**Robotic lawn mower for small gardens**

**Who and why**
- Owners of lawns up to 400 m² who want the grass kept short without mowing it themselves.
- Sold online by a garden-tool brand. The owner unpacks it and sets it up alone. Transit damage, water faults and worn parts that can't be changed at home all come back as returns.

**Targets**
- 20,000 a year
- Cut 180 mm wide; height 25 to 60 mm, set by hand without tools, in steps of 10 mm or less
- Climbs 25° slopes
- Turns round in a dead-end passage 1.2 m wide
- About one hour of usual mowing per charge; motors rated 110 W in total
- At most 700 × 450 × 270 mm and 10 kg; carried in one hand
- Notices obstacles on every side, and at the nose any that is 50 mm tall or more

**Safety and environment**
- EN 50636-2-107 for robotic mowers
- Blades at rest within 2 s of a lift or a press on the stop control
- Lives outdoors, in sun, rain and sap; IPX4
- Survives a 0.8 m drop in its carton
- Owner can change blades and battery with common hand tools

**Must fit**
- Our 20 V, 2 Ah slide-on pack (18 V nominal, 36 Wh): 112 × 74 × 46 mm, rails 44 mm wide over a 36 mm neck, three blade contacts at 10 mm pitch
- Our dock: 21 V, 1.1 A, two pins 26 mm apart and 64 mm above the lawn, up to 100 mm long
- Our boundary-wire signal

**Maker**
- A garden-tool firm with moulding, electronics and assembly lines. It has regular suppliers for castings, turned and milled parts, pressings, sintered parts, extrusions, wire goods, rubber, tube work, motors and packaging.

# The design

Positions are in mm: x runs to the tail from the rear axle, z up from the lawn.

**What the lawn asks of it**

I design for 8.5 kg, which is 83 N.
- **Slope:** with a drag of 0.15 of the weight in long grass, 25° takes 83 × (sin 25° + 0.15 cos 25°) = 46 N.
- **Carrying:** the handle takes about 85 N.
- **One wheel on a kerb:** that wheel takes the full 83 N.

**1. Turning in a passage: two driven wheels, two casters**

A steered axle with 45° of lock and the same 310 wheelbase needs about 1.14 m for a U-turn. That leaves 60 mm for aim, and it needs a steering motor and a differential. Two separately driven rear wheels turn the mower about the middle of their axle. The nose then sweeps a radius of about 460, or 0.92 m across.

**2. Getting up the slope**

- The wheels are 200 across, so each needs 46 × 0.1 / 2 = 2.3 N·m.
- A 42 mm brushless planetary gearmotor gives 4.5 N·m rated and 7 peak. One wheel alone would need 4.6, which is within the peak.
- At 35 rpm the mower runs 22 m/min.
- The tread's middle lies 34.5 outside the 6801 bearing in the motor mount. If the gear's own bearing acts at its face, 83 N on the wheel puts 83 × 52 / 17.5 = 247 N on the 6801, against a static rating above 600 N.
- Bending in the 12 mm shaft there is 83 × 34.5 / 170 = 17 N/mm².
- At 7 N·m the shaft's two flats press their hub with about 66 N/mm², which a plastic bore wouldn't stand for long. The hub is therefore sintered stainless steel, with the wheel moulded round its hexagon. A nut clamps hub to shaft, steel on steel.

**3. Cutting without a heavy blade**

A rigid steel bar of 180 × 30 × 2 would hold about 12 J at 3100 rpm. Each of three swinging 35 × 18 × 0.6 blades holds under 1 J and folds back from a stone.
- The blades pivot at radius 62.5 and sweep 180.
- Each pulls on its screw with 0.0025 kg × 0.072 m × 325² = 19 N. The screw runs in a flanged brass insert that goes in from above, so it can't pull through the disc.
- The 60 W motor drives the disc directly at 0.18 N·m.
- A guard hangs 5 below the blades. Its front is a comb of 13 slots, 8 wide, so grass enters upright and fingers are kept out from ahead.

**4. Setting the height**

Raising the chassis on its wheels would mean four moving supports under 83 N. I lift only the cutter, about 1 kg; with friction I allow 15 N.
- A keyed cup carries the motor and slides in a guide. A knob turns a four-start screw of 40 lead, so 315° gives the 35 of travel.
- The lead angle is 11°, which vibration could turn back. A sprung ball clicks every 45°, or 5 mm. It holds 7.7 N × 27 mm = 0.21 N·m, against 15 N × 40 / 2π = 0.10 N·m from the load.
- A bellows closes the gap between the cup and the tub.

**5. Feeling obstacles on every side**

A switched strip on the nose misses a tail or flank that swings into a tree. The whole outer shell floats instead, on four sprung ball studs.
- Each spring is compressed 0.5. Four at 6.1 N/mm carry 12 N, about the shell's weight.
- Two magnets over linear Hall sensors tell the way of the bump.
- An apron brings the shell's nose down to 45 and runs on round both corners. If it covered only the middle 205, the corners would stay at 73, and a 50 mm obstacle would pass under them. The skirts are cut back behind the apron: it clears them by about 13, and the shell gives 11 from ahead.
- If someone lifts the mower by its shell, washers on the studs catch the post bases after 1.5, so the springs aren't pulled apart.

**6. Knowing when it is lifted or stopped**

- **Lift:** each caster stem slides 10 down through its bearings when it leaves the ground, and its magnet leaves a Hall switch. The nose needs no separate lift mechanism.
- **Stop:** the button has two springs, 11 N at rest and 18 N pressed, and two magnets that hold their switches on. A press, a lost magnet or a broken wire takes the gate supply from the bridges' high sides; the low sides can still brake.

**7. Keeping water out**

- One tub and one cover enclose the electronics, with a silicone gasket and 16 screws between them. A membrane vent evens out the pressure.
- The stop button works through closed wells, so nothing of it pierces the cover.
- The pack stands upright behind the axle, where it loads the driven wheels. Its door closes on a foam seal and carries 27 N from pack and ejector spring.
- The dock's pins pass through the apron to spring strips 84 behind the nose. Brass studs take the current through the floor.

**8. Wiring**

- The main board lies over the gearmotors, which keeps their leads short.
- The blade motor's leads have a slack bow for the height travel.
- The display lead has a loop that lets the cover stand 250 off.

**How the pieces are made**

- *Tub, guard, handle, battery door, wheels, cup guide (PP-GF30):* injection moulded for stiffness. Caster bearing seats are reamed, because moulding doesn't hold a press fit.
- *Motor cup, mounts, disc, forks, height nut (PA6-GF30):* moulded, for strength at screws, press fits and threads.
- *Shell, trim, top panel, cover, knob, button, plinth, wheel caps (ASA):* moulded with draft, for sun.
- *Lid (PC), skirts (PP), caster wheels (PA6), battery holder (PC-ABS), height screw, post bases and studs (acetal):* moulded.
- *Tyres (TPE):* moulded over the wheels.
- *Gasket and keypad (silicone); bellows, boots and sockets (EPDM):* pressed.
- *Blades (stainless 420):* stamped, hardened, ground.
- *Blade screws, contact studs, caster stems and axles:* cold headed.
- *Disc hub (aluminium 6061-T6):* turned, for a true bore.
- *Battery terminals (brass), charging contacts (stainless 301):* stamped.
- *Display glass (PC), door seal (foam):* die cut.
- *Springs (stainless 304):* coiled. *Three boards (FR4):* reflowed.
- *Bought:* motors, pack, bearings, shaft seals, O-rings, magnets, vent, inserts, screws.

**Order of assembly**

1. Inserts, caster bearings, casters and both drives into the tub. Each 6801 is pressed into its bare mount first; the shaft then slides through and is bonded, so no pressing force reaches the gear.
2. Cutter, guide, bellows and height screw as one unit from above.
3. Charging contacts, battery holder, boards, gasket, cover.
4. Posts, knob, button, plinth, lid.
5. Skirts, guard, disc with blades, handle, battery and door.
6. Wheels and caps, then the shell, pressed onto its posts.

For service the shell pulls off its ball studs, which bares the cover's screws.

**Check against the brief**

The model that follows doesn't yet have the changes called for under carrying, obstacles and EN 50636-2-107. All of them hold up its release.

- **Size:** met, 622 × 406 × 240 over wheel caps and lid, within 700 × 450 × 270.
- **Mass:** 8.5 kg by estimate, under 10; to be weighed.
- **Carrying:** met by the handle; with the mower hanging, the handle's four screws take 21 N each. The opening is about 35 deep and 84 wide, which is tight for a large or gloved hand, so the loop must grow. Missed by the shell: someone who lifts by it instead could pull it off its studs and drop the rest, so the sockets must lock until a tool frees them. A lock that still lets the balls rock, and a way in for its tool, have to be worked out.
- **Cut:** met, 180 wide, 25 to 60 in steps of 5.
- **Slope:** torque met, 2.3 of 4.5 N·m a wheel. Grip isn't shown: even with all the weight on the driven wheels it takes a coefficient of 46 / (83 × cos 25°) = 0.61. The casters' share has to be worked out, and the tyres tested on wet grass.
- **Passage:** met, 0.92 of 1.2 m.
- **Motor power:** met, 2 × 25 + 60 = 110 W.
- **One hour:** 36 Wh allows a mean of 36 W, with no reserve; to be tested.
- **400 m²:** 22 m/min × 0.18 m covers 4 m² a minute before overlap, so it takes several charges; to be tested.
- **Obstacles:** met across the nose and round its corners, at 45 against 50. Missed beside the drive wheels, which stand about 18 outside the shell. The shell's edge now passes above the wheels, so it must come down outside them as low as on the flanks, clear by more than the shell gives sideways; the width limit leaves (450 − 406) / 2 = 22 a side for that gap and the wall. Missed low at the tail too: the edge there stands at 118, so a lower obstacle can meet the handle first. It must come down, with room left for the hand. The shell gives about 11 from ahead, but only 3.5 from behind and 2 on the side where the lid's catch lies. Sensing there is to be tested.
- **Blade stop:** disc, hub and blades, taken as a plain 0.18 kg disc of radius 72, have 0.00047 kg·m². Braked with 0.18 N·m they need 0.00047 × 325 / 0.18 = 0.8 s of the 2 allowed, before the rotor is added. A single dropped caster waits 0.5 s first, and shorted windings brake less as they slow; the whole stop has to be worked out, then tested.
- **EN 50636-2-107:** missed on lifting; the rest is to be tested. The weak spot is a tail raised by the handle while the casters stay down. Only the tilt sensor and the wheels' current notice that. A pull on the handle and a pull on the shell must each trip a switch that brakes the blades before the tail rises. How far handle and shell give for that, and where the switches sit, has to be worked out.
- **IPX4 and carton drop:** to be tested. The caster stems slide through sealed bearings, but have no seal of their own; if water passes, each tower needs one. The packing must bear on the chassis, not on the floating shell.
- **Sun and sap:** not shown. The lid's PC must be a UV-stable grade; weathering and sap are to be tested.
- **20,000 a year:** the processes suit it; mould and line capacity has to be worked out.
- **Owner service:** met with two hex keys, 2.5 and 3. The battery has no quick latch: four screws are the price of a sealed door.
- **Pack and dock:** sizes met: the bay is drawn round the 112 × 74 × 46 pack, and the strips meet pins 26 apart at 64, 84 in of their 100. Each pin has a port only 12 across to find, so docking is to be tested, and so is the boundary signal.

design.py (build123d, millimetres) builds the pieces and their assembly, and ends with product, the parts list, where each made piece names the folder of its shop programs. Its other words: bodies: what moves as one, the first standing still; joins: how the copies of a body hold; joints: a tree, each at 0 in the pose drawn; holds_by: the pair that keeps a setting, or hand, or load; lifted: off the floor for this move; stops: copies that meet at the end of a range; couples: gears, screws, belts and cables; followers: pushed along until they touch; rolls: how it runs on the floor; springs: their two ends; cables: drawn only; order: each copy with the way it comes from, and how far; show: about six seconds of the product at work; along: threaded on before the wire is fixed; slings: cloth or cord fast to two bodies; in_place: wound, tied or threaded where it sits; yearly: how many are made in a year; spec: the ratings, loads, sizes and flows of such a product; drives: what moves each axis; tools: tool points with their payload. Part 1 of 4:

FILE: design.py
"""Robotic lawn mower, 20 V, 180 mm cut. The rear axle is at x = 0, and the nose points to -x."""

import functools
import math

from build123d import *


SIDES = (-1, 1)
DRAFT, LEAST_DRAFT, WALL = 1.0, 0.55, 3.0
SHUT_OFF = 4  # the lean of an opening's edge, along which the halves of its mould shut
WALL_FILLET, THIN_FILLET, RIB_FILLET, SEAT_FILLET = 1.5, 1.2, 0.8, 0.4  # inside corners: of full and of thin walls, at ribs and bosses, in grooves and seats

# Thread-forming screws: (diameter, length, pilot, clearance hole, boss)
HOUSING_SCREW = (4.2, 16, 3.3, 4.6, 8.6)
TRIM_SCREW = (3.5, 13, 2.8, 4.0, 7.2)
BOARD_SCREW = (2.9, 9.5, 2.3, 3.2, 6.4)
MAGNET_D, MAGNET_H, MAGNET_SEAT = 10, 4, 10.2
M4_CLEAR = 4.5
INSERT, INSERT_FLANGE = (5.6, 8), (8, 1)  # M4 heat-set insert: its hole, into which the 6.3 knurl melts, and its length
LEAD_IN = 0.6
SEALED_M4 = (4.2, 6.4, 0.8)  # hole, and diameter and depth of the seat for O-ring 4 x 1
SEALED_STUD = (4.2, 7.8, 1.15)  # the same for O-ring 4 x 1.5
SEAL_OVERSIZE = 0.3  # of a rubber-cased shaft seal, as ISO 6194 gives it
REAM_STOCK, DRILL_POINT = 0.25, 140  # of a bearing's seat, on the radius
TIGHT = 0.04  # of a press fit, on the radius

# ---- Shell, trim, top panel and lid
# A styled body is lofted through rings. A ring is (blend of its crease, corners), a corner is (x, y, z, blend).
# Rings and outlines that run round the mower list their right half only, from nose to tail.
SHELL_WALL, LID_WALL = 3.2, 2.5
OVERLAY_GAP, OVERLAY_WALL, SEAM = 0.3, 2.5, 1.5  # trim and top panel lie on the shell
SKIRT_Z, TAIL_Z = 73, 118  # lower edges of the shell
BEAD, BEAD_HIGH = 1.2, 7
HULL = [
    (0, [(-458, 36, 60, 30), (-446, 98, 60, 25), (-412, 168, 60, 10), (-394, 186, 60, 12), (-240, 186, 60, 0), (-75, 184, 60, 0), (60, 120, 60, 0)]),
    (3, [(-451, 34, 140, 28), (-436, 80, 139, 20), (-384, 142, 138, 10), (-350, 172, 143, 10), (-240, 172, 160, 0), (-75, 170, 184, 0), (58, 116, 192, 0)]),
    (0, [(-447, 32, 169, 26), (-432, 72, 167, 18), (-382, 136, 156, 10), (-360, 140, 160, 8), (-240, 142, 177, 0), (-75, 143, 202, 0), (56, 112, 204, 0)]),
    (0, [(-443, 30, 181, 24), (-429, 68, 179, 16), (-379, 132, 164, 10), (-358, 137, 167, 8), (-240, 139, 184, 0), (-75, 140, 208, 0), (54, 108, 209, 0)]),
    (0, [(-434, 28, 185, 22), (-423, 63, 186, 15), (-374, 125, 172, 10), (-356, 129, 173, 8), (-240, 132, 190, 0), (-75, 133, 213, 0), (52, 103, 213, 0)]),
    (12, [(-392, 22, 193, 16), (-386, 50, 193, 12), (-366, 70, 192, 9), (-345, 76, 195, 8), (-240, 88, 209, 0), (-130, 92, 219, 0), (50, 88, 217, 0)]),
    (0, [(-374, 14, 197, 8), (-371, 32, 197, 7), (-360, 43, 199, 5), (-340, 45, 202, 8), (-240, 54, 215, 0), (-130, 60, 221, 0), (46, 60, 219, 0)]),
]
SCOOP = [  # the hollow in each flank
    (0, [(-278, 147, 205, 0), (-187, 160, 113, 9), (-60, 160, 113, 4), (-60, 147, 205, 0)]),
    (0, [(-282, 195, 195, 0), (-194, 195, 90, 11), (-55, 195, 90, 4), (-55, 195, 210, 0)]),
]
ARCH = [(-170, 175, 0), (10, 184, 300), (102, 184, 36), (160, 130, 0)]  # the lip of the wheel arch, seen from above
ARCH_Z, ARCH_LEAN = 215, 2
HAUNCH = [  # inward from the wheel arch
    (0, [(-116, 195, 60, 0), (-112, 195, 140, 36), (-72, 195, 210, 22), (-5, 195, 217, 0), (22, 195, 218, 0), (76, 195, 216, 28), (106, 195, 166, 20), (121, 195, 102, 0)]),
    (3, [(-150, 150, 60, 0), (-136, 147, 150, 36), (-82, 140, 229, 20), (-5, 142, 234, 0), (15, 143, 234, 0), (92, 144, 229, 28), (127, 131, 173, 20), (152, 105, 102, 0)]),
    (0, [(-151, 84, 60, 0), (-137, 84, 150, 36), (-78, 84, 228, 20), (-5, 84, 232, 0), (15, 84, 230, 0), (98, 84, 216, 24), (129, 84, 172, 20), (154, 84, 102, 0)]),
]
SADDLE = [  # the sunk field between the haunches
    (0, [(-170, 97, 211, 0), (0, 94, 211, 6), (12, 70, 211, 0)]),
    (0, [(-172, 105, 245, 0), (12, 102, 245, 6), (40, 72, 245, 0)]),
]
DECK = [
    (0, [(0, 94, 180, 0), (136, 94, 180, 34), (146, 28, 180, 24)]),
    (2, [(26, 80, 219, 0), (106, 80, 219, 30), (110, 26, 219, 22)]),
    (0, [(34, 60, 221, 0), (88, 60, 221, 22), (92, 20, 221, 16)]),
]
TAIL = [
    (0, [(120, 118, 104, 0), (161, 78, 104, 16), (165, 26, 104, 22)]),
    (2, [(104, 122, 183, 0), (145, 80, 185, 16), (150, 26, 185, 22)]),
    (2, [(100, 116, 193, 0), (138, 76, 194, 15), (142, 25, 194, 21)]),
    (0, [(96, 98, 197, 0), (124, 66, 197, 12), (126, 22, 197, 18)]),
]
LOWER_EDGE = [(-480, 40, 0), (-480, SKIRT_Z, 0), (-116, SKIRT_Z, 0), (-112, 141, 130), (-72, 210, 36), (20, 217.5, 200), (76, 213, 42), (108, 166, 120), (124, TAIL_Z, 10), (190, TAIL_Z, 0), (190, 40, 0)]
APRON = [(-456.9, 36, 29), (-444.4, 95, 24), (-407.5, 164, 10), (-386.9, 183.7, 12), (-330, 183.7, 0)]  # the bumper under the nose and its corners
APRON_Z, APRON_END, APRON_WALL, DOCK_PORT = 45, (-366, -350), 2.8, (12, 64)  # x where its foot and its top end on the flanks; diameter and z of the ports for the dock's pins
WINDOW = [(-239, 22, 18), (-230, 58, 5), (-134, 68, 0), (-10, 76, 0), (86, 72, 26), (93, 22, 18)]  # round the console
WINDOW_Z, WINDOW_LIP_Z, WINDOW_LEAN = 221, 209, 4
HATCH = [(-335, 40, 15), (-250, 62, 0), (-228, 66, 0), (-134, 72, 0), (-10, 80, 0), (14, 80, 0)]  # in the shell, under the top panel
PANEL = [(-386, 22, 18), (-372, 72, 20), (-266, 90, 0), (-170, 101, 4), (-132, 91, 4), (-80, 95, 0), (-1, 93, 4), (12, 70, 0)]
TRIM = [(-420, 40, 3), (-429, 46, 3), (-426, 68, 10), (-374, 135, 14), (-240, 139, 0), (-60, 141, 0)]
LUGS, LUG_TURN = [(-97, 80, 229), (-32, 84.5, 229)], 4  # the slotted lugs beside the lid: x, y, top
LUG_BASE, LUG_TOP, LUG_SLOT, LUG_HIGH = (66, 16), (38, 11), (24, 6), 9
TRIM_SEATS = [(-405, 42, 179), (-325, 104, 175), (-140, 116, 198)]  # x, y, z of the screw wells
PANEL_SEATS = [(-355, 30, 189), (-195, 81, 203), (-64, 87, 207)]
WELL_FLOOR = 2.5  # of the screw wells
BUMP_MAGNET, BUMP_SENSOR = (-380, 42, 151), (-373, 47)  # each sensor lies behind and outside its magnet, so that the pair tells the way of a bump
LID = [
    (0, [(-220.5, 20, 206, 14), (-216.5, 54.5, 206, 8), (-125, 62.5, 206, 0), (-24, 71.5, 206, 2), (4, 53.5, 206, 2)]),
    (0, [(-220, 20, 222, 14), (-214, 53, 222, 8), (-125, 60, 228, 0), (-24, 69, 229, 2), (3, 52, 229, 2)]),
    (0, [(-213, 18, 226, 12), (-208, 46, 226, 7), (-125, 53, 233, 0), (-26, 63, 234, 2), (0, 49, 234, 2)]),
    (0, [(-198, 12, 229, 8), (-195, 28, 229, 5), (-120, 30, 238, 0), (-62, 25, 240, 2), (-52, 21, 240, 2)]),
]
LID_EDGE_Z = 219
LID_FIELD = [(-208, 18, 10), (-204, 40, 3), (-120, 48, 3), (-86, 25, 3)]  # raised for the rating plate
LID_PANE, LID_PANE_DEEP = [(-56, 22, 3), (-6, 41, 3)], 1.2  # sunk over the display
LID_GRIP = (-9, 6, 18, 237)  # from x, to x, half width, top
LID_CATCH = (-52, -62, 216)  # x, y, seat
HINGE_X, HINGE_Z, HINGE_Y, HINGE_PIN, LID_OPENS = -208, 211.5, 26, 3, 100
HINGE_EYE, KNUCKLE_HALF, HINGE_LUG, HINGE_HALF = 4.2, 2.5, 4, 7  # each knuckle stands between two lugs

# ---- Shell posts
POSTS = [(-280, 84, 147), (55, 92, 165)]  # x, y, foot
POST_HIGH, POST_BALL, POST_SCREW_X, POST_PLATE = 38, 11, 21, 2.5
POST_SPRING = dict(wire=2.2, outer=20, active_coils=6, free_length=23, fitted_length=22.5)
POST_CUFFS, BOOT_GRIP = (27, 24), 0.6
POST_LIP, POST_STEM = (7.4, 12.5, 14.5), 5.8  # hole, from and to z: the lip lies where the spring turns the stud, so the stem rocks in it unloaded
POST_WASHER, POST_LIFT = (3.2, 9, 0.8), 1.5  # screwed to the stem; it meets the lip when the mower is lifted by its shell
STUD_TAB = (2, 3, 5.5)  # thick, wide, top over the spring: it takes the mould's gate, clear of the boot
SOCKET_D, SOCKET_Z, SOCKET_GRIP, SOCKET_BARB = 16, (-6, 7.8), 0.4, 0.8
SOCKET_SEAT, SOCKET_LIP_Z = (12.6, 10.8), -4  # the seat as moulded, across and high: the shell's cup closes it round the ball with a running play

# ---- Drive wheels; their own z is the axle, outward from the middle of the tread
AXLE_Z, TRACK = 100, 350
WHEEL_R, WHEEL_HALF, RIM_R, TREAD_R = 100, 25, 85, 89.5
LUG_COUNT, LUG_ROOT, LUG_TIP, WHEEL_TURN = 18, 8.5, 4, 6
TREAD_SHOULDER = 3
WHEEL_TURNS = (WHEEL_TURN, WHEEL_TURN + 180 / LUG_COUNT)
DISH_R, DISH_FLOOR_R, DISH_Z, HUB_BACK = 74, 66, 9, -15
SPOKES, CAP_HUB_R, CAP_HUB_Z = 6, 23, 28
HOOKS, HOOK_R, HOOK_Z, HOOK_WIDE, HOOK_BARB = 3, 63.4, -3, 8, 0.8
SHAFT_D, SHAFT_NECK, SHAFT_FLATS, HUB_PLAY, HUB_PROUD = 12, 10, 8.5, 0.1, 1  # the nut clamps the steel hub on the shaft's shoulder
SHAFT_PLAY = 0.03  # the shaft is ground to f7 and slides through its bearing, so that no pressing force reaches the gear
WHEEL_HUB, WHEEL_BOSS_R = (16, 19, 3), 13.6  # diameter of the hub's ends, flats of its hexagon, length of each end
PAD_Y, MOUNT_PLATE, MOUNT_SCREW, MOUNT_HOLE, MOUNT_BEARING_Z = 123, 4, 24, 46, 15
PAD_ROOT_Y = 109.5  # the middle of the tub's side wall
MOUNT_SEAT, MOUNT_TOP = 21 - 2 * TIGHT, MOUNT_BEARING_Z + 11  # reamed for a 6801 bearing and its seal
GEAR_D, GEAR_LONG, GEAR_PCD, GEAR_PILOT = 42, 98, 35, 25  # 42 mm planetary gearmotor: four M4 on PCD 35
GEAR_LEADS, GEAR_GROMMET = (-12, -6), 2  # phase and Hall lead leave its rear face, and so pass the tub's hole ahead of it

# ---- Tub, cover and skirts
BOX = [(-404, 46, 40), (-352, 112, 30), (92, 112, 25), (124, 66, 20)]  # x, y, radius at the rim
RIM_Z, FLOOR_Z, SUMP_Z, STEP_Z, FLANGE, TUB_DRAFT = 138, 88, 68, 80, 8, 1.5
FLOOR = [(-430, 160, 0), (-430, FLOOR_Z, 0), (-33, FLOOR_Z, 2), (-31, SUMP_Z, 5), (100, SUMP_Z, 5), (101, STEP_Z, 1), (150, STEP_Z, 0), (150, 160, 0)]
GROOVE, GASKET = (0.9, 4.1, 2.2), (1.45, 3.55, 2.8)  # from and to outside the wall, height
EARS = [(-414.5, 18), (-386, 85.5), (-325, 122.5), (-240, 122.5), (-150, 122.5), (-62, 122.5), (62, 122.5), (134.5, 35)]
FINGER_ROOM = (103, 39, 116)  # the tub is hollowed behind the handle: from x, half width, top
FIN_PITCH, FIN_Z, FIN_RAKE, FIN_X, OUTER_FINS = 16.5, 42, (11, 7), (56, 102), [(4, 50, 98), (5, 18, 71)]
SKIRT_SCREWS = [(-280, 100), (-205, 100), (-135, 100)]
SKIRT_Y, SKIRT_INNER_Y, SKIRT_CORNER = 172, 92, (20, 24)  # its front corner stops the shell at the end of a bump
SKIRT_LEVELS = [(-393, -116, 0, FLOOR_Z), (-423, -92, 2, 10)]  # front, rear, splay, z
SKIRT_EDGE = [(-430, 0, 0), (-430, 82, 0), (-400, 76, 0), (-370, 52, 8), (-368, 24, 3), (-350, 22, 0), (-334, 26, 4), (-329, 34, 2), (-125, 34, 0), (-80, 26, 0), (-80, 0, 0)]
HANDLE_X, HANDLE_HALF, HANDLE_LEG, HANDLE_BAR, HANDLE_HIGH = (101.5, 152), 56, 14, 11, 11
HANDLE_SCREWS = [(109.2, 49), (117.5, 49)]
CONSOLE = [(-212.5, 54, 14), (-150, 64, 40), (0, 68, 60), (96, 64, 22)]
CONSOLE_Z, CONSOLE_DRAFT = 206, 3
ROOF = [(-430, 120, 0), (-430, POSTS[0][2], 0), (-242, POSTS[0][2], 4), (-236, POSTS[1][2], 6), (150, POSTS[1][2], 0), (150, 120, 0)]
KEY_PAD, KEY_PAD_Z = (-82, 2, 53), 214  # from x, to x, half width
DISPLAY, DISPLAY_GLASS, GLASS_T = (-62, -36, 30), (-68, -32, 40), 1.5
KEY_X, KEY_PITCH, KEYS, KEY_D = -12, 19, 5, 12
KEY_MAT, KEY_FLANGE = (16, 92), (2, 1.6)  # its flange, free and squeezed
VENT, RAIN = (-300, 0, 9), (86, 7)
CHARGE, CHARGE_STRIP = (-388, 13), (18, 0.8, 15, 28)  # x, y of the stud; width, thickness, reach, drop
CHARGE_TAIL, CHARGE_BEND, CHARGE_HOLE, CHARGE_GIVE = 8, 4.8, 4.3, 0.8  # the strip gives so far, then lies on the tub's buttress
STUD_FLANGE, STUD_ENDS, STUD_PLAIN = (11, 2), (-9.5, 14.5), 2  # flats and height; from and to z; the plain length that the O-ring seals on
LARGE_WASHER, M4_NUT, RING_LUG = (4.3, 12, 1), (7, 3.2), (4.3, 8, 0.8, 17)  # the lug: hole, eye, thickness, reach

# ---- Stop button
STOP_X, STOP_SIZE, STOP_Z, STOP_TRAVEL = 46.5, (39, 96), (211, 233, 239), 5
PLINTH_Z, PLINTH_TOP, PLINTH_BASE, PLINTH_SLOT = 223, (49, 106), (61, 118), 10
PLINTH_GROOVE, STOP_TAB = (8, 1), 2.5  # down each end of the plinth: wide, deep
PLINTH_SCREWS = [(10.5, 44), (82.5, 40)]
# Two stems run in closed wells of the cover. They lengthen the button's guide to 26, and each carries an upright magnet past a Hall switch
STOP_SPRING_Y, STOP_MAGNET_Y, STOP_MAGNET_Z, STOP_SENSOR_X = 16, 35, 202.5, 38.6
STOP_STEM, STOP_STEM_Z, STOP_PLAY, STOP_WELL = (6.4, 12.8), 197, (0.25, 1.5), (190, 213, 1.5)  # the well: floor, collar, wall
STOP_SPRING = dict(wire=0.8, outer=9.5, active_coils=8, free_length=39, fitted_length=31)

# ---- Cutter and height adjuster, drawn at the lowest cut
CUT_X, CUT_Z, CUT_TRAVEL = -132, 25, 35
BLADE, BLADE_EYE, BLADE_PIVOT_R, BLADES, BLADE_BEVEL = (35, 18, 0.6), 8, 62.5, 3, 20  # the tips sweep 180
SHOULDER_D, SHOULDER_H, SHOULDER_HEAD, SHOULDER_THREAD = 6, 1.2, (10.5, 2.5), 7
SHOULDER_SOCKET, M4_RELIEF, M4_BLANK = (3, 1.8), (3, 1.1), 3.55
DISC_R, DISC_Z, DISC_SCREW_R = 72, 28, 18.5
HUB_Z, HUB_PILOT, HUB_FLANGE, HUB_BOSS, HUB_RECESS, SET_SCREW_Z = 31, (14, 3), (46, 6), (30, 20), (26, 15), 10.5  # (diameter, z)
SPINDLE_D, MOTOR_D, MOTOR_LONG, MOTOR_PCD = 8, 55, 50, 40
CUP_D, CUP_Z, CUP_WALL, CUP_DRAFT = 88, (55, 150), 2.5, 0.5
CUP_KEY, CUP_KEY_Z, CUP_KEY_ANGLES, CUP_BOSS_R = (48.5, 2), 63.5, (60, 180, 300), 46  # a key's reach and half width
GUIDE_Z, GUIDE_PLAY, CABLE_NOTCH = (99, 136), 0.35, (10, 136)
GUIDE_FLANGE, GUIDE_EAR_Z, GUIDE_SCREW_R, GUIDE_SCREW_ANGLES = (72, 2.5), 111, 78, (0, 58, 120, 180, 240, 302)  # radius, thickness; the uneven ears fit one way only
WELL_R, WELL_Z, PLEAT_R, CUFF_HIGH, CUFF_WALL = 67, 118, (55, 63), 7, 1.8
BELLOWS_BEAD = (66.5, 68.9, 2.5, 2)  # from and to radius; height, free and squeezed between the tub and the cup's guide
GUARD_R, GUARD_TOP_R, GUARD_BORE, GUARD_SCREW_R, GUARD_Z = 97, 60.5, 52, 34, CUT_Z - 5  # its rim lies 5 under the blades
COMB_R, COMB_PITCH, COMB_SLOT, COMB_SLOTS = (80, 103), 11, 8, 13  # the guard's front lets grass through upright, and no finger
LEAD, STARTS, THREAD_ROOT, THREAD_CREST, THREAD_PLAY, THREAD_FLANK = 40, 4, 31.5, 34, 0.4, 30
NUT_HIGH, NUT_ARC = 12, 40
KNOB_D, KNOB_Z, KNOB_SCALLOPS, KNOB_SHAFT, KNOB_FLATS, KNOB_SEAT_Z = 84, (208, 228), 8, 20, 15, (211, 221.5)
DETENT_R, DETENT_STEP, DETENT_BALL, DETENT_Z, DETENT_DEEP = 27, 45, 5, 221, 1.2  # a click for each 5 mm
DETENT_SPRING = dict(wire=0.6, outer=4.8, active_coils=8, free_length=16.5, fitted_length=12.5)

# ---- Casters
CASTER, CASTER_TRAIL, CASTER_R, CASTER_HALF = (-330, 80), 20, 35, 12
FORK_Z, FORK_GAP, FORK_HALF, CASTER_AXLE = 85, 13.5, 17, 6
CASTER_SEAT = (22 - 2 * TIGHT, 7)  # reamed for a 608 bearing
STEM_D, STEM_FOOT, STEM_COLLAR, TOWER_Z = 8, 70, 12, 112  # the stem's foot is knurled
STEM_PLAY, STEM_TOP, CASTER_DROP, LIFT_MAGNET = 0.04, 131, 10, (5, 3)  # off the ground the stem slides down in its bearings, and its magnet leaves a Hall switch

# ---- Battery bay
PACK_X, PACK_HALF, PACK_Z = (41, 48, 87), 37, (55, 167)  # 20 V slide-on tool pack: rail deck, body
RAIL_HALF, RAIL_NECK, RAIL_TOP, TERMINAL_PITCH = 22, 18, PACK_Z[1] - 10, 10
TERMINAL_X, TERMINAL = 44.5, (6.3, 4.8, 0.8, 24, 9.5)  # blade, 4.8 FASTON tab, thickness, lengths
TERMINAL_EYE = (6.3, 1.4)  # place and diameter of the tab's detent hole
TERMINAL_KEY = (1.25, 1.6)  # and of the hole through which the holder is moulded
FLAG = (7.6, 4.6, 14, 11.5, 5.5)  # insulated flag receptacle: wide, thick, high; reach and height of its barrel
HOLDER_WALL, HOLDER_SCREW, HOLDER_Z = 2.5, (64, 50, 82), PACK_Z[1] + 1
EJECTOR, EJECTOR_SPRING = (68, -18), dict(wire=1.2, outer=15, active_coils=6, free_length=34, fitted_length=14)  # holds the pack on the door, and pushes it out
DOOR, DOOR_T, DOOR_SCREWS, DOOR_WALL = (29, 106, 63), 4, [(36, 57), (89, 57)], 2.5
DOOR_Z, DOOR_BACK_HALF = PACK_Z[0] - WALL, 46  # the door is a tray 16 deep, whose back shows through the handle
DOOR_SEAL = (2, 6, 3, 2)  # closed-cell EPDM foam: from and to outside the opening; thickness, free and squeezed

# ---- Boards: outline, underside and screws
BOARD_T = 1.6
MAIN_BOARD, MAIN_Z, MAIN_SCREWS = (-72, 33, 78), 126, [(-64, 40), (27, 40)]
FRONT_BOARD = [(-389, 56, 2), (-362, 90, 2), (-322, 90, 2), (-322, 70, 2), (-344, 70, 2), (-363, 44, 2)]  # its arms reach over the casters' stems
FRONT_Z, FRONT_SCREWS = 133, [(-376, 30), (-354, 80)]
DISPLAY_BOARD = [(-78, 50, 2), (1, 50, 2), (1, 33, 2), (30, 33, 2), (30, 43, 2), (41, 43, 2), (41, 25, 1), (53, 25, 2)]
DISPLAY_Z, DISPLAY_SCREWS = 197.6, [(-73, 45), (-27, 45), (4, 26), (STOP_X, STOP_SPRING_Y)]
BRIDGES = {"left": (-20, -57, -90), "right": (-20, 57, 90), "blade": (12, 0, 0)}  # x, y, and the way that each motor's sockets lie
PHASE_SOCKET, HALL_SOCKET = (14, 0), (14, 17)  # on a bridge
MAIN_SOCKETS = {"battery": (24, 54), "dock": (-62, -52), "front": (-58, -70), "display": (-58, 54)}  # JST VH, XH and PH
FRONT_SOCKET, DISPLAY_SOCKET, RAIN_SOCKET = (-369, -12), (-68, 22), (18, 22)


# ================================================================ drawing aids
def tan(degrees):
    return math.tan(math.radians(degrees))


def polar(r, degrees):
    return r * math.cos(math.radians(degrees)), r * math.sin(math.radians(degrees))


def mirrored(places):
    """Each place on the left and on the right."""
    return [(p[0], side * p[1], *p[2:]) for p in places for side in SIDES]


def both(corners):
    """A right half and its mirror image, as one closed outline."""
    return corners + [(c[0], -c[1], *c[2:]) for c in corners[::-1]]


def oblong(x0, x1, half, r=0):
    return both([(x0, half, r), (x1, half, r)])


def centred(size, r=0):
    return oblong(-size[0] / 2, size[0] / 2, size[1] / 2, r)


def hexagon(flats):
    return [polar(flats / math.sqrt(3), 60 * k) for k in range(6)]


def blended(half):
    """The closed outline of a right half whose third figure is the length of each blend."""
    corners, out = both(half), []
    for k, (x, y, blend) in enumerate(corners):
        a, b = Vector(x, y) - Vector(corners[k - 1][:2]), Vector(corners[(k + 1) % len(corners)][:2]) - Vector(x, y)
        out.append((x, y, blend / tan(a.get_angle(b) / 2) if blend else 0))
    return out


def outline(corners, grow=0.0):
    """The wire round (x, y, corner radius), grown outward on every side."""
    points = [Vector(c[:2]) for c in corners]
    turn = 1 if sum(a.cross(b).Z for a, b in zip(points, points[1:] + points[:1])) > 0 else -1
    ends, edges = [], []
    for k, p in enumerate(points):
        a, b = (p - points[k - 1]).normalized(), (points[(k + 1) % len(points)] - p).normalized()
        p += (a + b).cross(Vector(0, 0, turn)) * (grow / (1 + a.dot(b)))
        r = len(corners[k]) > 2 and corners[k][2] and max(corners[k][2] + grow * math.copysign(1, a.cross(b).Z * turn), 0.3)
        back = r * abs(a.cross(b).Z) / (1 + a.dot(b))
        ends.append((p - a * back, a, p + b * back))
    for (start, way, end), after in zip(ends, ends[1:] + ends[:1]):
        if (end - start).length > 1e-6:
            edges.append(Edge.make_tangent_arc(start, way, end))
        edges.append(Edge.make_line(end, after[0]))
    return Wire(edges)


def section(corners):
    """A sketch of (radius, z) corners, to revolve about z."""
    return Plane.XZ * Face(outline(corners))


def frustum(*levels):
    """The ruled solid through (outline, z) or (outline, z, grow)."""
    return Solid.make_loft([Pos(Z=z) * outline(corners, *grow) for corners, z, *grow in levels], ruled=True)


def prism(corners, z0, z1, grow=0.0, draft=0.0):
    """An outline extruded from z0 to z1, narrowing by the draft on its way."""
    if draft:
        return frustum((corners, z0, grow), (corners, z1, grow - abs(z1 - z0) * tan(draft)))
    return Solid.extrude(Face(Pos(Z=z0) * outline(corners, grow)), (0, 0, z1 - z0))


def across(corners, grow=0.0, half=220):
    """A side view of (x, z, radius) corners, extruded to both sides."""
    return Plane.XZ * prism(corners, -half, half, grow)


def slab(z0, z1, x0=-500, x1=200):
    return prism(oblong(x0, x1, 250), z0, z1)


def post(x, y, z0, z1, d, draft=0.0):
    """A boss or core pin of diameter d at z0, widening by the draft toward z1."""
    plane = Plane((x, y, z0), z_dir=(0, 0, math.copysign(1, z1 - z0)))
    if draft:
        return Solid.make_cone(d / 2, d / 2 + abs(z1 - z0) * tan(draft), abs(z1 - z0), plane)
    return Solid.make_cylinder(d / 2, abs(z1 - z0), plane)


def pin_y(x, z, y0, y1, d, draft=0.0):
    return Plane.XZ * post(x, z, -y0, -y1, d, draft)


def level_edges(part, *heights):
    return [edge for edge in part.edges() if any(all(abs((edge @ t).Z - z) < 1e-3 for t in (0, 0.3, 1)) for z in heights)]


def eased(body, radius, *heights):
    """The body with its edges at those heights rounded."""
    return body.fillet(radius, level_edges(body, *heights))


def sharp_edges(part, turn, *heights):
    """The edges at which two faces meet in an outside (1) or an inside (-1) corner: all of them, or those that lie level at these heights."""
    sides = {edge: [] for edge in (level_edges(part, *heights) if heights else part.edges())}
    for face in part.faces():
        for edge in face.edges():
            if edge in sides and edge.length > 1e-3:
                sides[edge].append((face.normal_at(edge @ 0.5), edge % 0.5))
    return ShapeList(edge for edge, pair in sides.items() if len(pair) == 2 and turn * pair[0][0].cross(pair[1][0]).dot(pair[0][1]) > 0.4)


def inside_corners(part, *heights):
    return sharp_edges(part, -1, *heights)


def filleted(body, radius, *heights):
    """The body with those inside corners rounded."""
    return body.fillet(radius, inside_corners(body, *heights))


def bosses(places, tip, root, screw):
    return [post(p[0], p[1], tip, root, screw[4], DRAFT) for p in places]


def pilots(places, mouth, depth, screw):
    return [post(p[0], p[1], mouth, mouth + depth, screw[2] + 0.1, -LEAST_DRAFT) for p in places]


def clearances(places, z0, z1, screw):
    return [post(p[0], p[1], z0, z1, screw[3]) for p in places]


def sealed_holes(places, seat, far, sizes=SEALED_M4):
    """Holes for M4 screws through a watertight wall, each with an O-ring's seat in the face at seat."""
    hole, d, deep = sizes
    return [post(x, y, seat, far, hole) + post(x, y, seat, seat + math.copysign(deep, far - seat), d) for x, y in places]


def bearing_seat(x, y, mouth, floor, d, cored=False):
    """Reamed to a press fit, with a shoulder that falls away from the inner ring; or as it leaves the mould."""
    r, way = d / 2 - REAM_STOCK, math.copysign(1, floor - mouth)
    if cored:
        return post(x, y, floor, mouth, 2 * r, LEAST_DRAFT)
    return post(x, y, floor, mouth, d) + Solid.make_cone(r, r - 2, 2 / tan(DRILL_POINT / 2), Plane((x, y, floor), z_dir=(0, 0, way)))


def pleats(inner, outer, z0, z1, count, wall):
    """The section of a bellows between its cuffs, which grip the radii inner[0] at z0[0..1] and inner[2] at z1[0..1]."""
    step = (z1[0] - z0[1]) / (2 * count)
    folds = [((inner[1], outer)[k % 2], z0[1] + k * step, 0.6 * wall) for k in range(1, 2 * count)]
    line = [(inner[0], z0[0], 0), (inner[0], z0[1], 0), *folds, (inner[2], z1[0], 0), (inner[2], z1[1], 0)]
    return line + [(r + wall, z, fold) for r, z, fold in line[::-1]]


def spans(points, closed):
    """Straight runs and blends along a chain of (point, blend), each as the three poles of a curve."""
    def back(i, j):
        (p, blend), q = points[i % len(points)], points[j % len(points)][0]
        return p + (q - p) * min(blend / (q - p).length, 0.47)

    out = []
    for i in range(len(points) - (not closed)):
        if points[i][1]:
            out.append([back(i, i - 1), points[i][0], back(i, i + 1)])
        a, b = back(i, i + 1), back(i + 1, i)
        out.append([a, (a + b) / 2, b])
    return out


def styled(rings, inset=0.0):
    """The solid lofted through closed rings, or the one that lies a wall's thickness inside it."""
    grid = [[Vector(c[:3]) for c in ring] for _, ring in rings]
    m, n = len(grid), len(grid[0])
    quads = [[(i, j), (i, (j + 1) % n), (i + 1, (j + 1) % n), (i + 1, j)] for i in range(m - 1) for j in range(n)]
    quads += [[(i, k) for k in (j, j + 1, n - 2 - j, n - 1 - j)[::way]] for i, way in ((0, -1), (m - 1, 1)) for j in range(n // 2 - 1)]
    corners = [[grid[i][j] for i, j in quad] for quad in quads]
    inward = -1 if sum(a.dot((c - a).cross(d - b)) for a, b, c, d in corners) > 0 else 1
    normals = {}
    for quad, p in zip(quads, corners):
        for k, key in enumerate(quad):
            normals.setdefault(key, []).append(tuple((p[(k + 1) % 4] - p[k]).cross(p[k - 1] - p[k]).normalized() * inward))
    for (i, j), around in normals.items():
        move = (0, 0, 0)
        for _ in range(30):
            short = [inset - sum(a * b for a, b in zip(move, v)) for v in around]
            move = tuple(move[k] + sum(s * v[k] for s, v in zip(short, around)) / len(around) for k in range(3))
        grid[i][j] += Vector(move)
    curves = [spans([(p, c[3] and max(c[3] - inset / 2, 1)) for p, c in zip(row, ring)], True) for row, (_, ring) in zip(grid, rings)]
    faces = []
    for k in range(len(curves[0])):
        rails = [spans([(curve[k][pole], blend) for curve, (blend, _) in zip(curves, rings)], False) for pole in range(3)]
        faces += [Face.make_bezier_surface(list(poles)) for poles in zip(*rails)]
    for curve in (curves[0], curves[-1]):
        faces += [Face.make_bezier_surface([curve[k], curve[-2 - k][::-1]]) for k in range(len(curve) // 2 - 1)]
    return Solid(Shell(faces)).fix()


def round_about(rings, inset=0.0):
    return styled([(blend, both(half)) for blend, half in rings], inset)


# ================================================================ shell, trim, top panel and lid
@functools.cache
def hull(inset=0.0):
    return round_about(HULL, inset)


@functools.cache
def haunches(inset=0.0):
    left = [(blend, [(x, -y, z, r) for x, y, z, r in ring]) for blend, ring in HAUNCH[::-1]]
    return styled(HAUNCH + left, inset) & prism(both(ARCH), 50, 250, (ARCH_Z - 50) * tan(ARCH_LEAN) - inset, ARCH_LEAN)


@functools.cache
def shell_form(inset=0.0):
    """Hull, haunches, deck and tail as one body: the shell's outside or, with an inset, its room."""
    scoop = styled(SCOOP, -inset)
    with BuildPart() as form:
        add(hull(inset))
        add([scoop, scoop.mirror(Plane.XZ)], mode=Mode.SUBTRACT)
        if not inset:
            add(hull(-BEAD) - slab(SKIRT_Z + BEAD_HIGH, 250) - slab(40, 250, x0=-122))
        add(haunches(inset) - round_about(SADDLE, -inset))
        add(round_about(DECK, inset))
        add(round_about(TAIL, inset))
        if not inset:
            add(round_about(TAIL, -BEAD) - slab(TAIL_Z + BEAD_HIGH / 2, 250))
    return form.part


def window(z0, grow=0.0):
    return prism(blended(WINDOW), z0, 250, grow + (z0 - WINDOW_Z) * tan(WINDOW_LEAN), -WINDOW_LEAN)


@functools.cache
def shell_skin():
    """The shell's outside, with what is sunk into it from above: window, hatch and screw wells."""
    seats = mirrored(TRIM_SEATS + PANEL_SEATS)
    wells = [post(x, y, z, 240, 9, 2) + post(x, y, z - WELL_FLOOR, z + 1, TRIM_SCREW[3]) for x, y, z in seats]
    with BuildPart() as skin:
        add(shell_form())
        add([window(195) + prism(blended(HATCH), 185, 250, -1.3, -SHUT_OFF), *wells], mode=Mode.SUBTRACT)
    return skin.part


@functools.cache
def shell_room():
    """The room under the shell, less what hangs into it: window lip, screw wells, socket cups and magnet tubes"""
    lip_x, flank = 16, (-370, -125)
    hanging = [post(x, y, z - WELL_FLOOR, 240, 13.5, 2) for x, y, z in mirrored(TRIM_SEATS + PANEL_SEATS)]
    for x, y, foot in mirrored(POSTS):
        mouth, floor = (foot + POST_HIGH + z for z in SOCKET_Z)
        hanging.append(post(x, y, mouth, 240, SOCKET_D + 4, 0.6) - post(x, y, mouth, floor, SOCKET_D) - post(x, y, floor, 240, SOCKET_D - 1.6, -0.6))
    for x, y, z in mirrored([BUMP_MAGNET]):
        hanging.append(post(x, y, z, 240, MAGNET_D + 3, 0.6) - post(x, y, z, z + MAGNET_H, MAGNET_SEAT) - post(x, y, z, 240, MAGNET_D - 1, -0.6))
    with BuildPart() as room:
        add(shell_form(SHELL_WALL))
        # the creases behind shoulders and scoops
        fillet([edge for edge in sharp_edges(room, 1) if flank[0] < (edge @ 0.5).X < flank[1] and SKIRT_Z < (edge @ 0.5).Z < WINDOW_Z], WALL_FILLET)
        add(window(WINDOW_LIP_Z, 2.6) - slab(200, 260, x1=lip_x), mode=Mode.SUBTRACT)
        fillet([edge for edge in room.edges(Select.NEW) if (edge @ 0.5).X > lip_x + 0.1], THIN_FILLET)
        add(hanging, mode=Mode.SUBTRACT)
        fillet(room.edges(Select.NEW), THIN_FILLET)
    return room.part


def shell_edge():
    """What lies under the shell's lower edge; between the wheel arches it stops short of the deck."""
    return across(LOWER_EDGE) - prism(oblong(-110, 110, 120), 180, 250)


def dock_ports(x0=-470, x1=-440):
    return [Plane.YZ * post(y, DOCK_PORT[1], x1, x0, DOCK_PORT[0], DRAFT) for _, y in mirrored([CHARGE])]


def apron():
    """Carries the bumper down across the nose and round its corners, so that a low obstacle moves the shell before it meets contacts or cutter."""
    top = SKIRT_Z + 1
    front = across([(-470, top + 1), (-470, APRON_Z), (APRON_END[0], APRON_Z, 12), (APRON_END[1], top + 1)])
    wall = prism(blended(APRON), top, APRON_Z - 1, 0, LEAST_DRAFT) - prism(blended(APRON), top, APRON_Z - 1, -APRON_WALL, -LEAST_DRAFT)
    return (wall & front) - dock_ports()


def make_shell():
    with BuildPart() as shell:
        add(shell_skin())
        add(shell_room(), mode=Mode.SUBTRACT)
        add(shell_edge(), mode=Mode.SUBTRACT)
        add(apron())
    return shell.part


def overlay_room(seats, hollows=(), lips=()):
    """What lies under the trim or the top panel, less its screw bosses."""
    with BuildPart() as room:
        add([hull(-OVERLAY_GAP), *hollows])
        add([*lips, *[post(x, y, z, 240, TRIM_SCREW[4], DRAFT) for x, y, z in mirrored(seats)]], mode=Mode.SUBTRACT)
        add([pilot for x, y, z in mirrored(seats) for pilot in pilots([(x, y)], z, 11.2, TRIM_SCREW)])
    return room.part


@functools.cache
def trim_skin():
    with BuildPart() as skin:
        add(hull(-OVERLAY_GAP - OVERLAY_WALL))
        add(prism(blended(TRIM), 150, 250, 0.4, DRAFT), mode=Mode.INTERSECT)
        add(prism(blended(PANEL), 140, 260, SEAM - 1, -DRAFT), mode=Mode.SUBTRACT)
        add(haunches(-0.8), mode=Mode.SUBTRACT)
    return skin.part


def make_shoulder_trim():
    with BuildPart() as trim:
        add(trim_skin())
        add(overlay_room(TRIM_SEATS), mode=Mode.SUBTRACT)
    return trim.part


def lugs(inset=0.0):
    lug = frustum((centred(LUG_BASE), -2 * LUG_HIGH, 0.3 - inset), (centred(LUG_BASE), -LUG_HIGH, -inset), (centred((LUG_TOP[0] + 2 * inset, LUG_TOP[1])), -inset, -inset))
    return [Pos(x, y, z) * Rot(Z=math.copysign(LUG_TURN, y)) * lug for x, y, z in mirrored(LUGS)]


@functools.cache
def panel_skin():
    slot = prism(centred(LUG_SLOT, 1), 1, -5, 0, 3)
    with BuildPart() as skin:
        add(hull(-OVERLAY_GAP - OVERLAY_WALL))
        add(prism(blended(PANEL), 150, 250, 1, DRAFT), mode=Mode.INTERSECT)
        add(lugs())
        add(window(140), mode=Mode.SUBTRACT)
        add([Pos(x, y, z) * Rot(Z=math.copysign(LUG_TURN, y)) * slot for x, y, z in mirrored(LUGS)], mode=Mode.SUBTRACT)
    return skin.part


@functools.cache
def panel_room():
    lip = window(WINDOW_LIP_Z, 2) - slab(200, 260, x0=8)
    return overlay_room(PANEL_SEATS, lugs(2.2), [lip])


def make_top_panel():
    with BuildPart() as panel:
        add(panel_skin())
        add(panel_room(), mode=Mode.SUBTRACT)
    return panel.part


def lid_pane(inset=0.0):
    return prism(both(LID_PANE), 226, 250, inset, -10) - round_about(LID, LID_PANE_DEEP + inset)


@functools.cache
def lid_skin():
    x, y, z = LID_CATCH
    with BuildPart() as skin:
        add(round_about(LID))
        add(round_about(LID, -0.8) & prism(blended(LID_FIELD), 222, 250, 0, 3))
        add(lid_pane(), mode=Mode.SUBTRACT)
        add(prism(oblong(*LID_GRIP[:3], 1.5), LID_GRIP[3], 208, 0, -2))
        add(post(x, y, 236, 208, MAGNET_D + 8, DRAFT))
        rib = Pos(x, y) * prism(centred((1.8, 20)), z + 4 + MAGNET_H, 235, 0, DRAFT)
        add(post(x, y, z + 4 + MAGNET_H, 240, MAGNET_D + 2, 2) - rib, mode=Mode.SUBTRACT)
    return skin.part


def lid_knuckle():
    """Its toe lies on the console's front wall when the lid is open."""
    c, s = polar(1, LID_OPENS)
    wall = [(CONSOLE[0][0] - HINGE_X - drop * tan(CONSOLE_DRAFT), CONSOLE_Z - HINGE_Z - drop) for drop in (6, -0.5)]
    toe = [(u * c + v * s, v * c - u * s, 0) for u, v in wall]
    side = [*toe, (-HINGE_EYE + 0.2, -HINGE_EYE, 4), (3, -HINGE_EYE, 4), (36, 19, 0), (36, 24, 0), (toe[0][0], 24, 0)]
    return Pos(HINGE_X, 0, HINGE_Z) * (across(side, half=5) & prism(oblong(-20, 40, KNUCKLE_HALF), -5, 25, -0.1, -LEAST_DRAFT))


@functools.cache
def lid_room():
    x, y, z = LID_CATCH
    with BuildPart() as room:
        add(round_about(LID, LID_WALL))
        add(lid_pane(LID_WALL), mode=Mode.SUBTRACT)
        add(slab(200, LID_EDGE_Z))
        add(prism(oblong(LID_GRIP[0] + 2, 12, LID_GRIP[2] - 2, 1), LID_GRIP[3] - 2.2, 208, 0, -2))
        add(post(x, y, z, 240, MAGNET_D + 6, 2), mode=Mode.SUBTRACT)
        add(post(x, y, z - 1, z + 2 + MAGNET_H, MAGNET_SEAT))
        add([Pos(Y=side * HINGE_Y) * lid_knuckle() for side in SIDES], mode=Mode.SUBTRACT)
    return room.part


def make_lid():
    with BuildPart() as lid:
        add(lid_skin())
        add(lid_room(), mode=Mode.SUBTRACT)
        add(pin_y(HINGE_X, HINGE_Z, -40, 40, HINGE_PIN + 0.25), mode=Mode.SUBTRACT)
    return lid.part


# ================================================================ chassis
def fin(y, x0, x1, top):
    """A tooth of the comb that keeps feet and hands from the cutter."""
    side = across([(x0, top, 0), (x0 + FIN_RAKE[0], FIN_Z, 6), (x1 - FIN_RAKE[1], FIN_Z, 4), (x1, top, 0)], half=5)
    return Pos(Y=y) * (side & prism(oblong(x0 - 5, x1 + 5, 1.5), top, FIN_Z - 1, 0, DRAFT))


def cup_form(z0, z1, grow=0.0, draft=CUP_DRAFT, key_z=None, root=RIB_FILLET):
    """The motor cup with its three keys, or with grow its guide; it has its size at z1, and narrows toward z0."""
    grow -= (CUP_Z[1] - z1) * tan(CUP_DRAFT)
    key = prism(oblong(CUP_D / 2 - 4, CUP_KEY[0] + grow, CUP_KEY[1] + grow, THIN_FILLET + max(grow, 0) / 2), z1, key_z or z0, 0, draft)
    return filleted(post(0, 0, z1, z0, CUP_D + 2 * grow, -draft) + [Rot(Z=a) * key for a in CUP_KEY_ANGLES], root)


def cable_notch():
    return prism(oblong(CUP_D / 2 - 6, CUP_D / 2 + 6, CABLE_NOTCH[0] / 2), CABLE_NOTCH[1], CUP_Z[1] + 1, 0, -3)


def bay(grow=0.0):
    """The outline of the battery's way in."""
    return oblong(PACK_X[0] - 1.5 - grow, PACK_X[2] + 1.5 + grow, PACK_HALF + 1.5 + grow, 3 + grow)


def tub_form(inset=0.0):
    x, half, top = FINGER_ROOM
    fingers = prism(oblong(x, 170, half, 8), STEP_Z - 1, top + inset, inset, TUB_DRAFT)
    return (prism(both(BOX), RIM_Z + 1, SUMP_Z - 5, tan(TUB_DRAFT) - inset, TUB_DRAFT) & across(FLOOR, -inset)) - fingers


def charge_buttress():
    """A wall behind the charging contacts, with cheeks that part them, guard them and keep them from turning."""
    (x, y), (wide, _, reach, drop) = CHARGE, CHARGE_STRIP
    back, cheek, top, foot = x + reach + CHARGE_GIVE, y + wide / 2 + 1.6, FLOOR_Z + 1, FLOOR_Z - STUD_FLANGE[1] - drop
    side = across([(back - 8, top), (back - 7, foot, 3), (back + 3, foot, 2), (back + 20, top)], half=30)
    cheeks = [side & Pos(Y=k * cheek) * prism(oblong(x, back + 22, 1.25), top, foot - 1, 0, LEAST_DRAFT) for k in (-1, 0, 1)]
    body = prism(oblong(back - 0.2, back + 2.4, cheek), top, foot + 0.5, 0, LEAST_DRAFT) + cheeks + prism(oblong(back - 10, back + 24, cheek + 4), FLOOR_Z, top)
    return body.fillet(SEAT_FILLET, [edge for edge in inside_corners(body) if (edge @ 0.5).Z > foot + 1])


GUIDE_SCREWS = [polar(GUIDE_SCREW_R, a) for a in GUIDE_SCREW_ANGLES]


def pad_hole(x, z, side, depth, d):
    """A cored hole in a gearmotor's seat, with its lead-in."""
    return pin_y(x, z, side * PAD_Y, side * (PAD_Y - depth), d, -LEAST_DRAFT) + pin_y(x, z, side * PAD_Y, side * (PAD_Y - 1), d + 1, -45)


def make_tub(cored=False):
    floor, sump = FLOOR_Z + WALL, SUMP_Z + WALL
    corners = [(x, AXLE_Z + z) for x in (-MOUNT_SCREW, MOUNT_SCREW) for z in (-MOUNT_SCREW, MOUNT_SCREW)]
    guide_seats = [(CUT_X + x, y) for x, y in GUIDE_SCREWS]
    pillars = [(*p, MAIN_Z, FLOOR_Z if p[0] < 0 else SUMP_Z) for p in mirrored(MAIN_SCREWS)] + [(*p, FRONT_Z, FLOOR_Z) for p in mirrored(FRONT_SCREWS)]
    with BuildPart() as tub:
        add([tub_form(), prism(both(BOX), RIM_Z, RIM_Z - 4, FLANGE, DRAFT)])
        add([tub_form(WALL), slab(RIM_Z, RIM_Z + 5)], mode=Mode.SUBTRACT)
        fillet(inside_corners(tub), WALL_FILLET)
        fillet(tub.faces().sort_by(Axis.Z)[-1].inner_wires()[0].edges(), RIB_FILLET)  # leads the cover's lip in
        # the gearmotors' seats and the caster towers
        for side in SIDES:
            add(pin_y(0, AXLE_Z, side * PAD_Y, side * PAD_ROOT_Y, MOUNT_HOLE + 7.4, DRAFT))
            add([pin_y(x, z, side * PAD_Y, side * PAD_ROOT_Y, HOUSING_SCREW[4], DRAFT) for x, z in corners])
        add([post(x, y, TOWER_Z, floor - 1, 27.5, 0.5) for x, y in mirrored([CASTER])])
        fillet(inside_corners(tub), THIN_FILLET)
        # the comb's outer teeth
        add([fin(side * n * FIN_PITCH, x0, x1, SUMP_Z + 1.5) for side in SIDES for n, x0, x1 in OUTER_FINS])
        # floor ribs, pillars for the cup's guide and the boards, blind bosses for skirts, door and battery holder
        add([prism(oblong(x - 1, x + 1, PAD_ROOT_Y), floor - 1, floor + 8, 0, DRAFT) for x in (-300, -260, -225)])
        add([Pos(Y=y) * prism(oblong(-400, CUT_X - 50, 1), floor - 1, floor + 7, 0, DRAFT) for y in (-42, 42)])
        add([post(x, y, GUIDE_EAR_Z, floor - 1, TRIM_SCREW[4] + 0.6, 2) for x, y in guide_seats])
        add([post(x, y, top, foot + 1, BOARD_SCREW[4] + 0.6, 3) for x, y, top, foot in pillars])
        add(bosses(mirrored(SKIRT_SCREWS), FLOOR_Z + 16, FLOOR_Z + 1, HOUSING_SCREW) + bosses(mirrored([HOLDER_SCREW]), HOLDER_SCREW[2], sump - 1, TRIM_SCREW))
        add([post(x, y, SUMP_Z + INSERT[1] + 4.5, SUMP_Z + 1, 2 * INSERT[0], DRAFT) for x, y in mirrored(DOOR_SCREWS)])
        fillet(inside_corners(tub), RIB_FILLET)
        # open well, on whose rim the bellows seals
        add(filleted(post(CUT_X, 0, floor - 1, WELL_Z, 2 * (WELL_R + WALL), -TUB_DRAFT) + post(CUT_X, 0, floor - 2, floor, 2 * (WELL_R + 2 * WALL) - 1), WALL_FILLET))
        # the towers' gussets, the handle's bosses, and the rim's screw ears and groove
        gusset = frustum((oblong(-23, 23, 1.1), floor - 1), (oblong(-15.5, 15.5, 0.8), TOWER_Z))
        tower = filleted(post(0, 0, TOWER_Z, floor - 1, 27.5, 0.5) + [gusset, Rot(Z=90) * gusset], RIB_FILLET)
        add([Pos(x, y) * tower for x, y in mirrored([CASTER])])
        add(bosses(mirrored(HANDLE_SCREWS), STEP_Z + 16, STEP_Z + 1, HOUSING_SCREW))
        add([filleted(post(x, y, RIM_Z, RIM_Z - 4, 13, -DRAFT) + bosses([(x, y)], RIM_Z - 16, RIM_Z - 2, HOUSING_SCREW), THIN_FILLET) for x, y in mirrored(EARS)])
        add(eased(prism(both(BOX), RIM_Z, RIM_Z - GROOVE[2], GROOVE[1]) - prism(both(BOX), RIM_Z, RIM_Z - 3, GROOVE[0]), SEAT_FILLET, RIM_Z - GROOVE[2]), mode=Mode.SUBTRACT)
        add(pilots(mirrored(EARS), RIM_Z, -14, HOUSING_SCREW), mode=Mode.SUBTRACT)
        # bores of the gearmotors' seats and of the well
        for side in SIDES:
            add([pad_hole(0, AXLE_Z, side, 19, MOUNT_HOLE), *[pad_hole(x, z, side, 13, HOUSING_SCREW[2] + 0.1) for x, z in corners]], mode=Mode.SUBTRACT)
        add(post(CUT_X, 0, FLOOR_Z, WELL_Z, 2 * WELL_R, -TUB_DRAFT), mode=Mode.SUBTRACT)
        # seats for two 608 bearings in each tower
        for x, y in mirrored([CASTER]):
            for mouth, way in ((FLOOR_Z, 1), (TOWER_Z, -1)):
                add(bearing_seat(x, y, mouth, mouth + way * CASTER_SEAT[1], CASTER_SEAT[0], cored), mode=Mode.SUBTRACT)
                add(post(x, y, mouth, mouth + way * 2 * LEAD_IN, CASTER_SEAT[0] + 2 * LEAD_IN, -45), mode=Mode.SUBTRACT)
            add(post(x, y, FLOOR_Z, TOWER_Z, 19.4, 0.5), mode=Mode.SUBTRACT)
        # the pillars are cored from below; pilot holes, and the battery's opening
        add(pilots(guide_seats, GUIDE_EAR_Z, -11.5, TRIM_SCREW) + [post(x, y, GUIDE_EAR_Z - 13.5, FLOOR_Z, 4, 2.5) for x, y in guide_seats], mode=Mode.SUBTRACT)
        add([post(x, y, top - 11, foot, 3.6, 2.5) for x, y, top, foot in pillars], mode=Mode.SUBTRACT)
        add([post(x, y, top, top - 9, BOARD_SCREW[2]) for x, y, top, _ in pillars], mode=Mode.SUBTRACT)
        add(pilots(mirrored(SKIRT_SCREWS), FLOOR_Z, 14, HOUSING_SCREW) + pilots(mirrored(HANDLE_SCREWS), STEP_Z, 14, HOUSING_SCREW), mode=Mode.SUBTRACT)
        add([post(x, y, SUMP_Z, SUMP_Z + INSERT[1] + 2, INSERT[0]) for x, y in mirrored(DOOR_SCREWS)], mode=Mode.SUBTRACT)
        add(pilots(mirrored([HOLDER_SCREW]), HOLDER_SCREW[2], -11.5, TRIM_SCREW), mode=Mode.SUBTRACT)
        add(prism(bay(), SUMP_Z, sump), mode=Mode.SUBTRACT)
        add(charge_buttress())
        # sockets that hold the charging studs by their hexagons
        for x, y in mirrored([CHARGE]):
            add(Pos(x, y) * (prism(hexagon(STUD_FLANGE[0] + 3.6), FLOOR_Z, FLOOR_Z - 1.5, 0, 3) - prism(hexagon(STUD_FLANGE[0] + 0.3), FLOOR_Z, FLOOR_Z - 1.5, 0, -3)))
        add(sealed_holes(mirrored([CHARGE]), FLOOR_Z, floor, SEALED_STUD), mode=Mode.SUBTRACT)
    return tub.part

def make_gasket():
    with BuildPart() as gasket:
        add(prism(both(BOX), 0, GASKET[2], GASKET[1]))
        add(prism(both(BOX), 0, GASKET[2], GASKET[0]), mode=Mode.SUBTRACT)
    return gasket.part


def cover_form(inset=0.0):
    """Roof, console and key pad as one body: the cover's outside or, with an inset, its room. The edges that show stay crisp outside."""
    foot, top, pad_top = RIM_Z - 3 - inset, CONSOLE_Z - inset, KEY_PAD_Z - inset
    roof = prism(both(BOX), foot, 170, -WALL - 0.3 - inset, 3) & across(ROOF, -inset)
    roof = roof.fillet(WALL + WALL_FILLET - inset, [edge for edge in sharp_edges(roof, 1) if (edge @ 0.5).Z > RIM_Z])
    console = prism(both(CONSOLE), top, 160 - inset, -inset, -CONSOLE_DRAFT)
    pad = prism(oblong(*KEY_PAD, 8), pad_top, top - 2, -inset, -10)
    if inset:
        console, pad = eased(console, WALL_FILLET, top), eased(pad, WALL_FILLET, pad_top)
    return [filleted(roof + console, WALL_FILLET + inset), pad, post(*LID_CATCH[:2], top, 160 - inset, MAGNET_D + 5 - 2 * inset, 3)]


def detent_tower(x, y, top=DETENT_Z + 0.7):
    """Guides the ball past its middle, and ends the knob's turn both ways."""
    return post(x, y, top, CONSOLE_Z - 2, DETENT_BALL + 4 - 2 * (top - DETENT_Z) * tan(DRAFT), DRAFT)


def stop_well(z0, z1, grow=0.0, draft=LEAST_DRAFT):
    """The room in which a stem of the stop button runs, or with grow its wall: close lengthwise, and free across, so that the button can rock."""
    return prism(centred([size + 2 * play for size, play in zip(STOP_STEM, STOP_PLAY)], 1), z0, z1, grow, -draft)


KEY_PLACES = [(KEY_X, (k - (KEYS - 1) / 2) * KEY_PITCH) for k in range(KEYS)]
KEY_PLAN = oblong(KEY_X - KEY_MAT[0] / 2, KEY_X + KEY_MAT[0] / 2, KEY_MAT[1] / 2, 3)
POST_SCREWS = [(x + side * POST_SCREW_X, y, foot) for x, y, foot in mirrored(POSTS) for side in SIDES]


def make_cover():
    under, (catch_x, catch_y, catch_z) = CONSOLE_Z - WALL, LID_CATCH
    blind = POST_SCREWS + [(*p, CONSOLE_Z) for p in mirrored(PLINTH_SCREWS)]
    lug = [(HINGE_X - HINGE_EYE, CONSOLE_Z - 1, 0), (HINGE_X + 12, CONSOLE_Z - 1, 0), (HINGE_X + 3, HINGE_Z + HINGE_EYE, 4), (HINGE_X - HINGE_EYE + 0.2, HINGE_Z + HINGE_EYE, 3.8)]
    gusset = across([(CONSOLE[0][0] + 1.5, under + 1), (CONSOLE[0][0] + 20, under + 1), (CONSOLE[0][0] + 1.5, under - 16)], half=2) & prism(oblong(-250, 0, 1.1), under + 1, under - 17, 0, DRAFT)
    with BuildPart() as cover:
        add(cover_form())
        # flange with its screw ears
        add(prism(both(BOX), RIM_Z, RIM_Z + WALL, FLANGE, DRAFT))
        add([post(x, y, RIM_Z, RIM_Z + WALL, 13, -DRAFT) for x, y in mirrored(EARS)])
        add(slab(RIM_Z - 4, RIM_Z) - prism(both(BOX), RIM_Z, RIM_Z - 4, -WALL - 0.5, 3), mode=Mode.SUBTRACT)  # the lip leads into the tub
        # bearing of the height screw, and tower of its detent
        add([post(CUT_X, 0, KNOB_SEAT_Z[0], under + 1, KNOB_SHAFT + 6, DRAFT), detent_tower(CUT_X - DETENT_R, 0)])
        fillet(inside_corners(cover, RIM_Z + WALL, CONSOLE_Z), WALL_FILLET)
        fillet(inside_corners(cover, RIM_Z), RIB_FILLET)
        # seat of the lid's catch, hinge lugs, and gussets behind the wall that stops the lid
        add(post(catch_x, catch_y, catch_z, under + 1, MAGNET_D + 3.6, DRAFT))
        add([Pos(Y=side * HINGE_Y + way * (HINGE_HALF - HINGE_LUG / 2)) * across(lug, half=HINGE_LUG / 2) for side in SIDES for way in SIDES])
        add(cover_form(WALL), mode=Mode.SUBTRACT)
        # under the roof: the bearing's lower half, a pad behind the detent's tower, and blind bosses for the posts and the button's plinth
        add([post(CUT_X, 0, under - 3, under + 1, KNOB_SHAFT + 6, DRAFT), post(CUT_X - DETENT_R, 0, under - 1.5, under + 1, 22, 30)])
        add([post(x, y, z - 13.5, z - 1, TRIM_SCREW[4], DRAFT) for x, y, z in blind])
        fillet(inside_corners(cover, under, *[foot - WALL for _, _, foot in POSTS]), RIB_FILLET)
        add([Pos(Y=side * HINGE_Y) * gusset for side in SIDES])
        add(post(catch_x, catch_y, catch_z, catch_z - MAGNET_H, MAGNET_SEAT) + post(catch_x, catch_y, catch_z, CONSOLE_Z, MAGNET_D - 1.6, -DRAFT), mode=Mode.SUBTRACT)
        add([*clearances(mirrored(EARS), RIM_Z, RIM_Z + WALL, HOUSING_SCREW), pin_y(HINGE_X, HINGE_Z, -40, 40, HINGE_PIN - 2 * TIGHT)], mode=Mode.SUBTRACT)
        # bores for the height screw and its detent, and the mark that the knob is read against
        add([post(CUT_X, 0, under - 3, KNOB_SEAT_Z[0], KNOB_SHAFT + 0.3), post(CUT_X - DETENT_R, 0, CONSOLE_Z, DETENT_Z + 1, DETENT_BALL + 0.05, LEAST_DRAFT)], mode=Mode.SUBTRACT)
        add(post(CUT_X, 0, under - 3, under - 0.5, KNOB_SHAFT + 2, -20), mode=Mode.SUBTRACT)  # leads the O-ring in
        add(prism(oblong(CUT_X - KNOB_D / 2 - 10, CUT_X - KNOB_D / 2 - 2, 0.7), CONSOLE_Z, CONSOLE_Z - 0.5), mode=Mode.SUBTRACT)
        # display window and keys
        add([prism(oblong(*DISPLAY_GLASS, 4), KEY_PAD_Z, KEY_PAD_Z - GLASS_T, 0.2), prism(oblong(*DISPLAY, 3), KEY_PAD_Z, KEY_PAD_Z - WALL)], mode=Mode.SUBTRACT)
        add([post(x, y, KEY_PAD_Z, KEY_PAD_Z - WALL, KEY_D + 0.8) for x, y in KEY_PLACES], mode=Mode.SUBTRACT)
        # bosses of the display board; the rear four rise through the roof, and two of them carry the stop button's springs
        top = DISPLAY_Z + BOARD_T
        rib = top + KEY_FLANGE[1]  # seals on the keypad's flange
        add(prism(KEY_PLAN, rib, KEY_PAD_Z - 2, 1.7, -DRAFT) - prism(KEY_PLAN, rib, KEY_PAD_Z - 2, 0.6, DRAFT))
        add(bosses(mirrored(DISPLAY_SCREWS[:2]), top, KEY_PAD_Z - 2, BOARD_SCREW) + bosses(mirrored(DISPLAY_SCREWS[2:]), top, under + 1, BOARD_SCREW))
        add([post(x, y, CONSOLE_Z + 5, under + 1, 7, 3) for x, y in mirrored(DISPLAY_SCREWS[2:])])
        add(pilots(mirrored(DISPLAY_SCREWS), top, 9.5, BOARD_SCREW), mode=Mode.SUBTRACT)
        # closed wells for the stop button's stems, with collars against water
        low, collar, wall = STOP_WELL
        with Locations(mirrored([(STOP_X, STOP_MAGNET_Y)])):
            add([stop_well(low - wall, under + 1, wall), stop_well(collar, under + 1, wall + 0.2, DRAFT)])
            add([stop_well(low, collar), stop_well(collar - LEAD_IN, collar, 0.2, 45)], mode=Mode.SUBTRACT)
        add([pilot for x, y, z in blind for pilot in pilots([(x, y)], z, -11.5, TRIM_SCREW)], mode=Mode.SUBTRACT)
        # the rain sensor's draining tray and the vent
        add(prism(oblong(RAIN[0] - 6, 102, 2 * RAIN[1], 4), CONSOLE_Z, CONSOLE_Z - 1), mode=Mode.SUBTRACT)
        add(sealed_holes(mirrored([RAIN]), CONSOLE_Z - 1, under), mode=Mode.SUBTRACT)
        add(post(VENT[0], VENT[1], POSTS[0][2], POSTS[0][2] - WALL, VENT[2]), mode=Mode.SUBTRACT)
    return cover.part
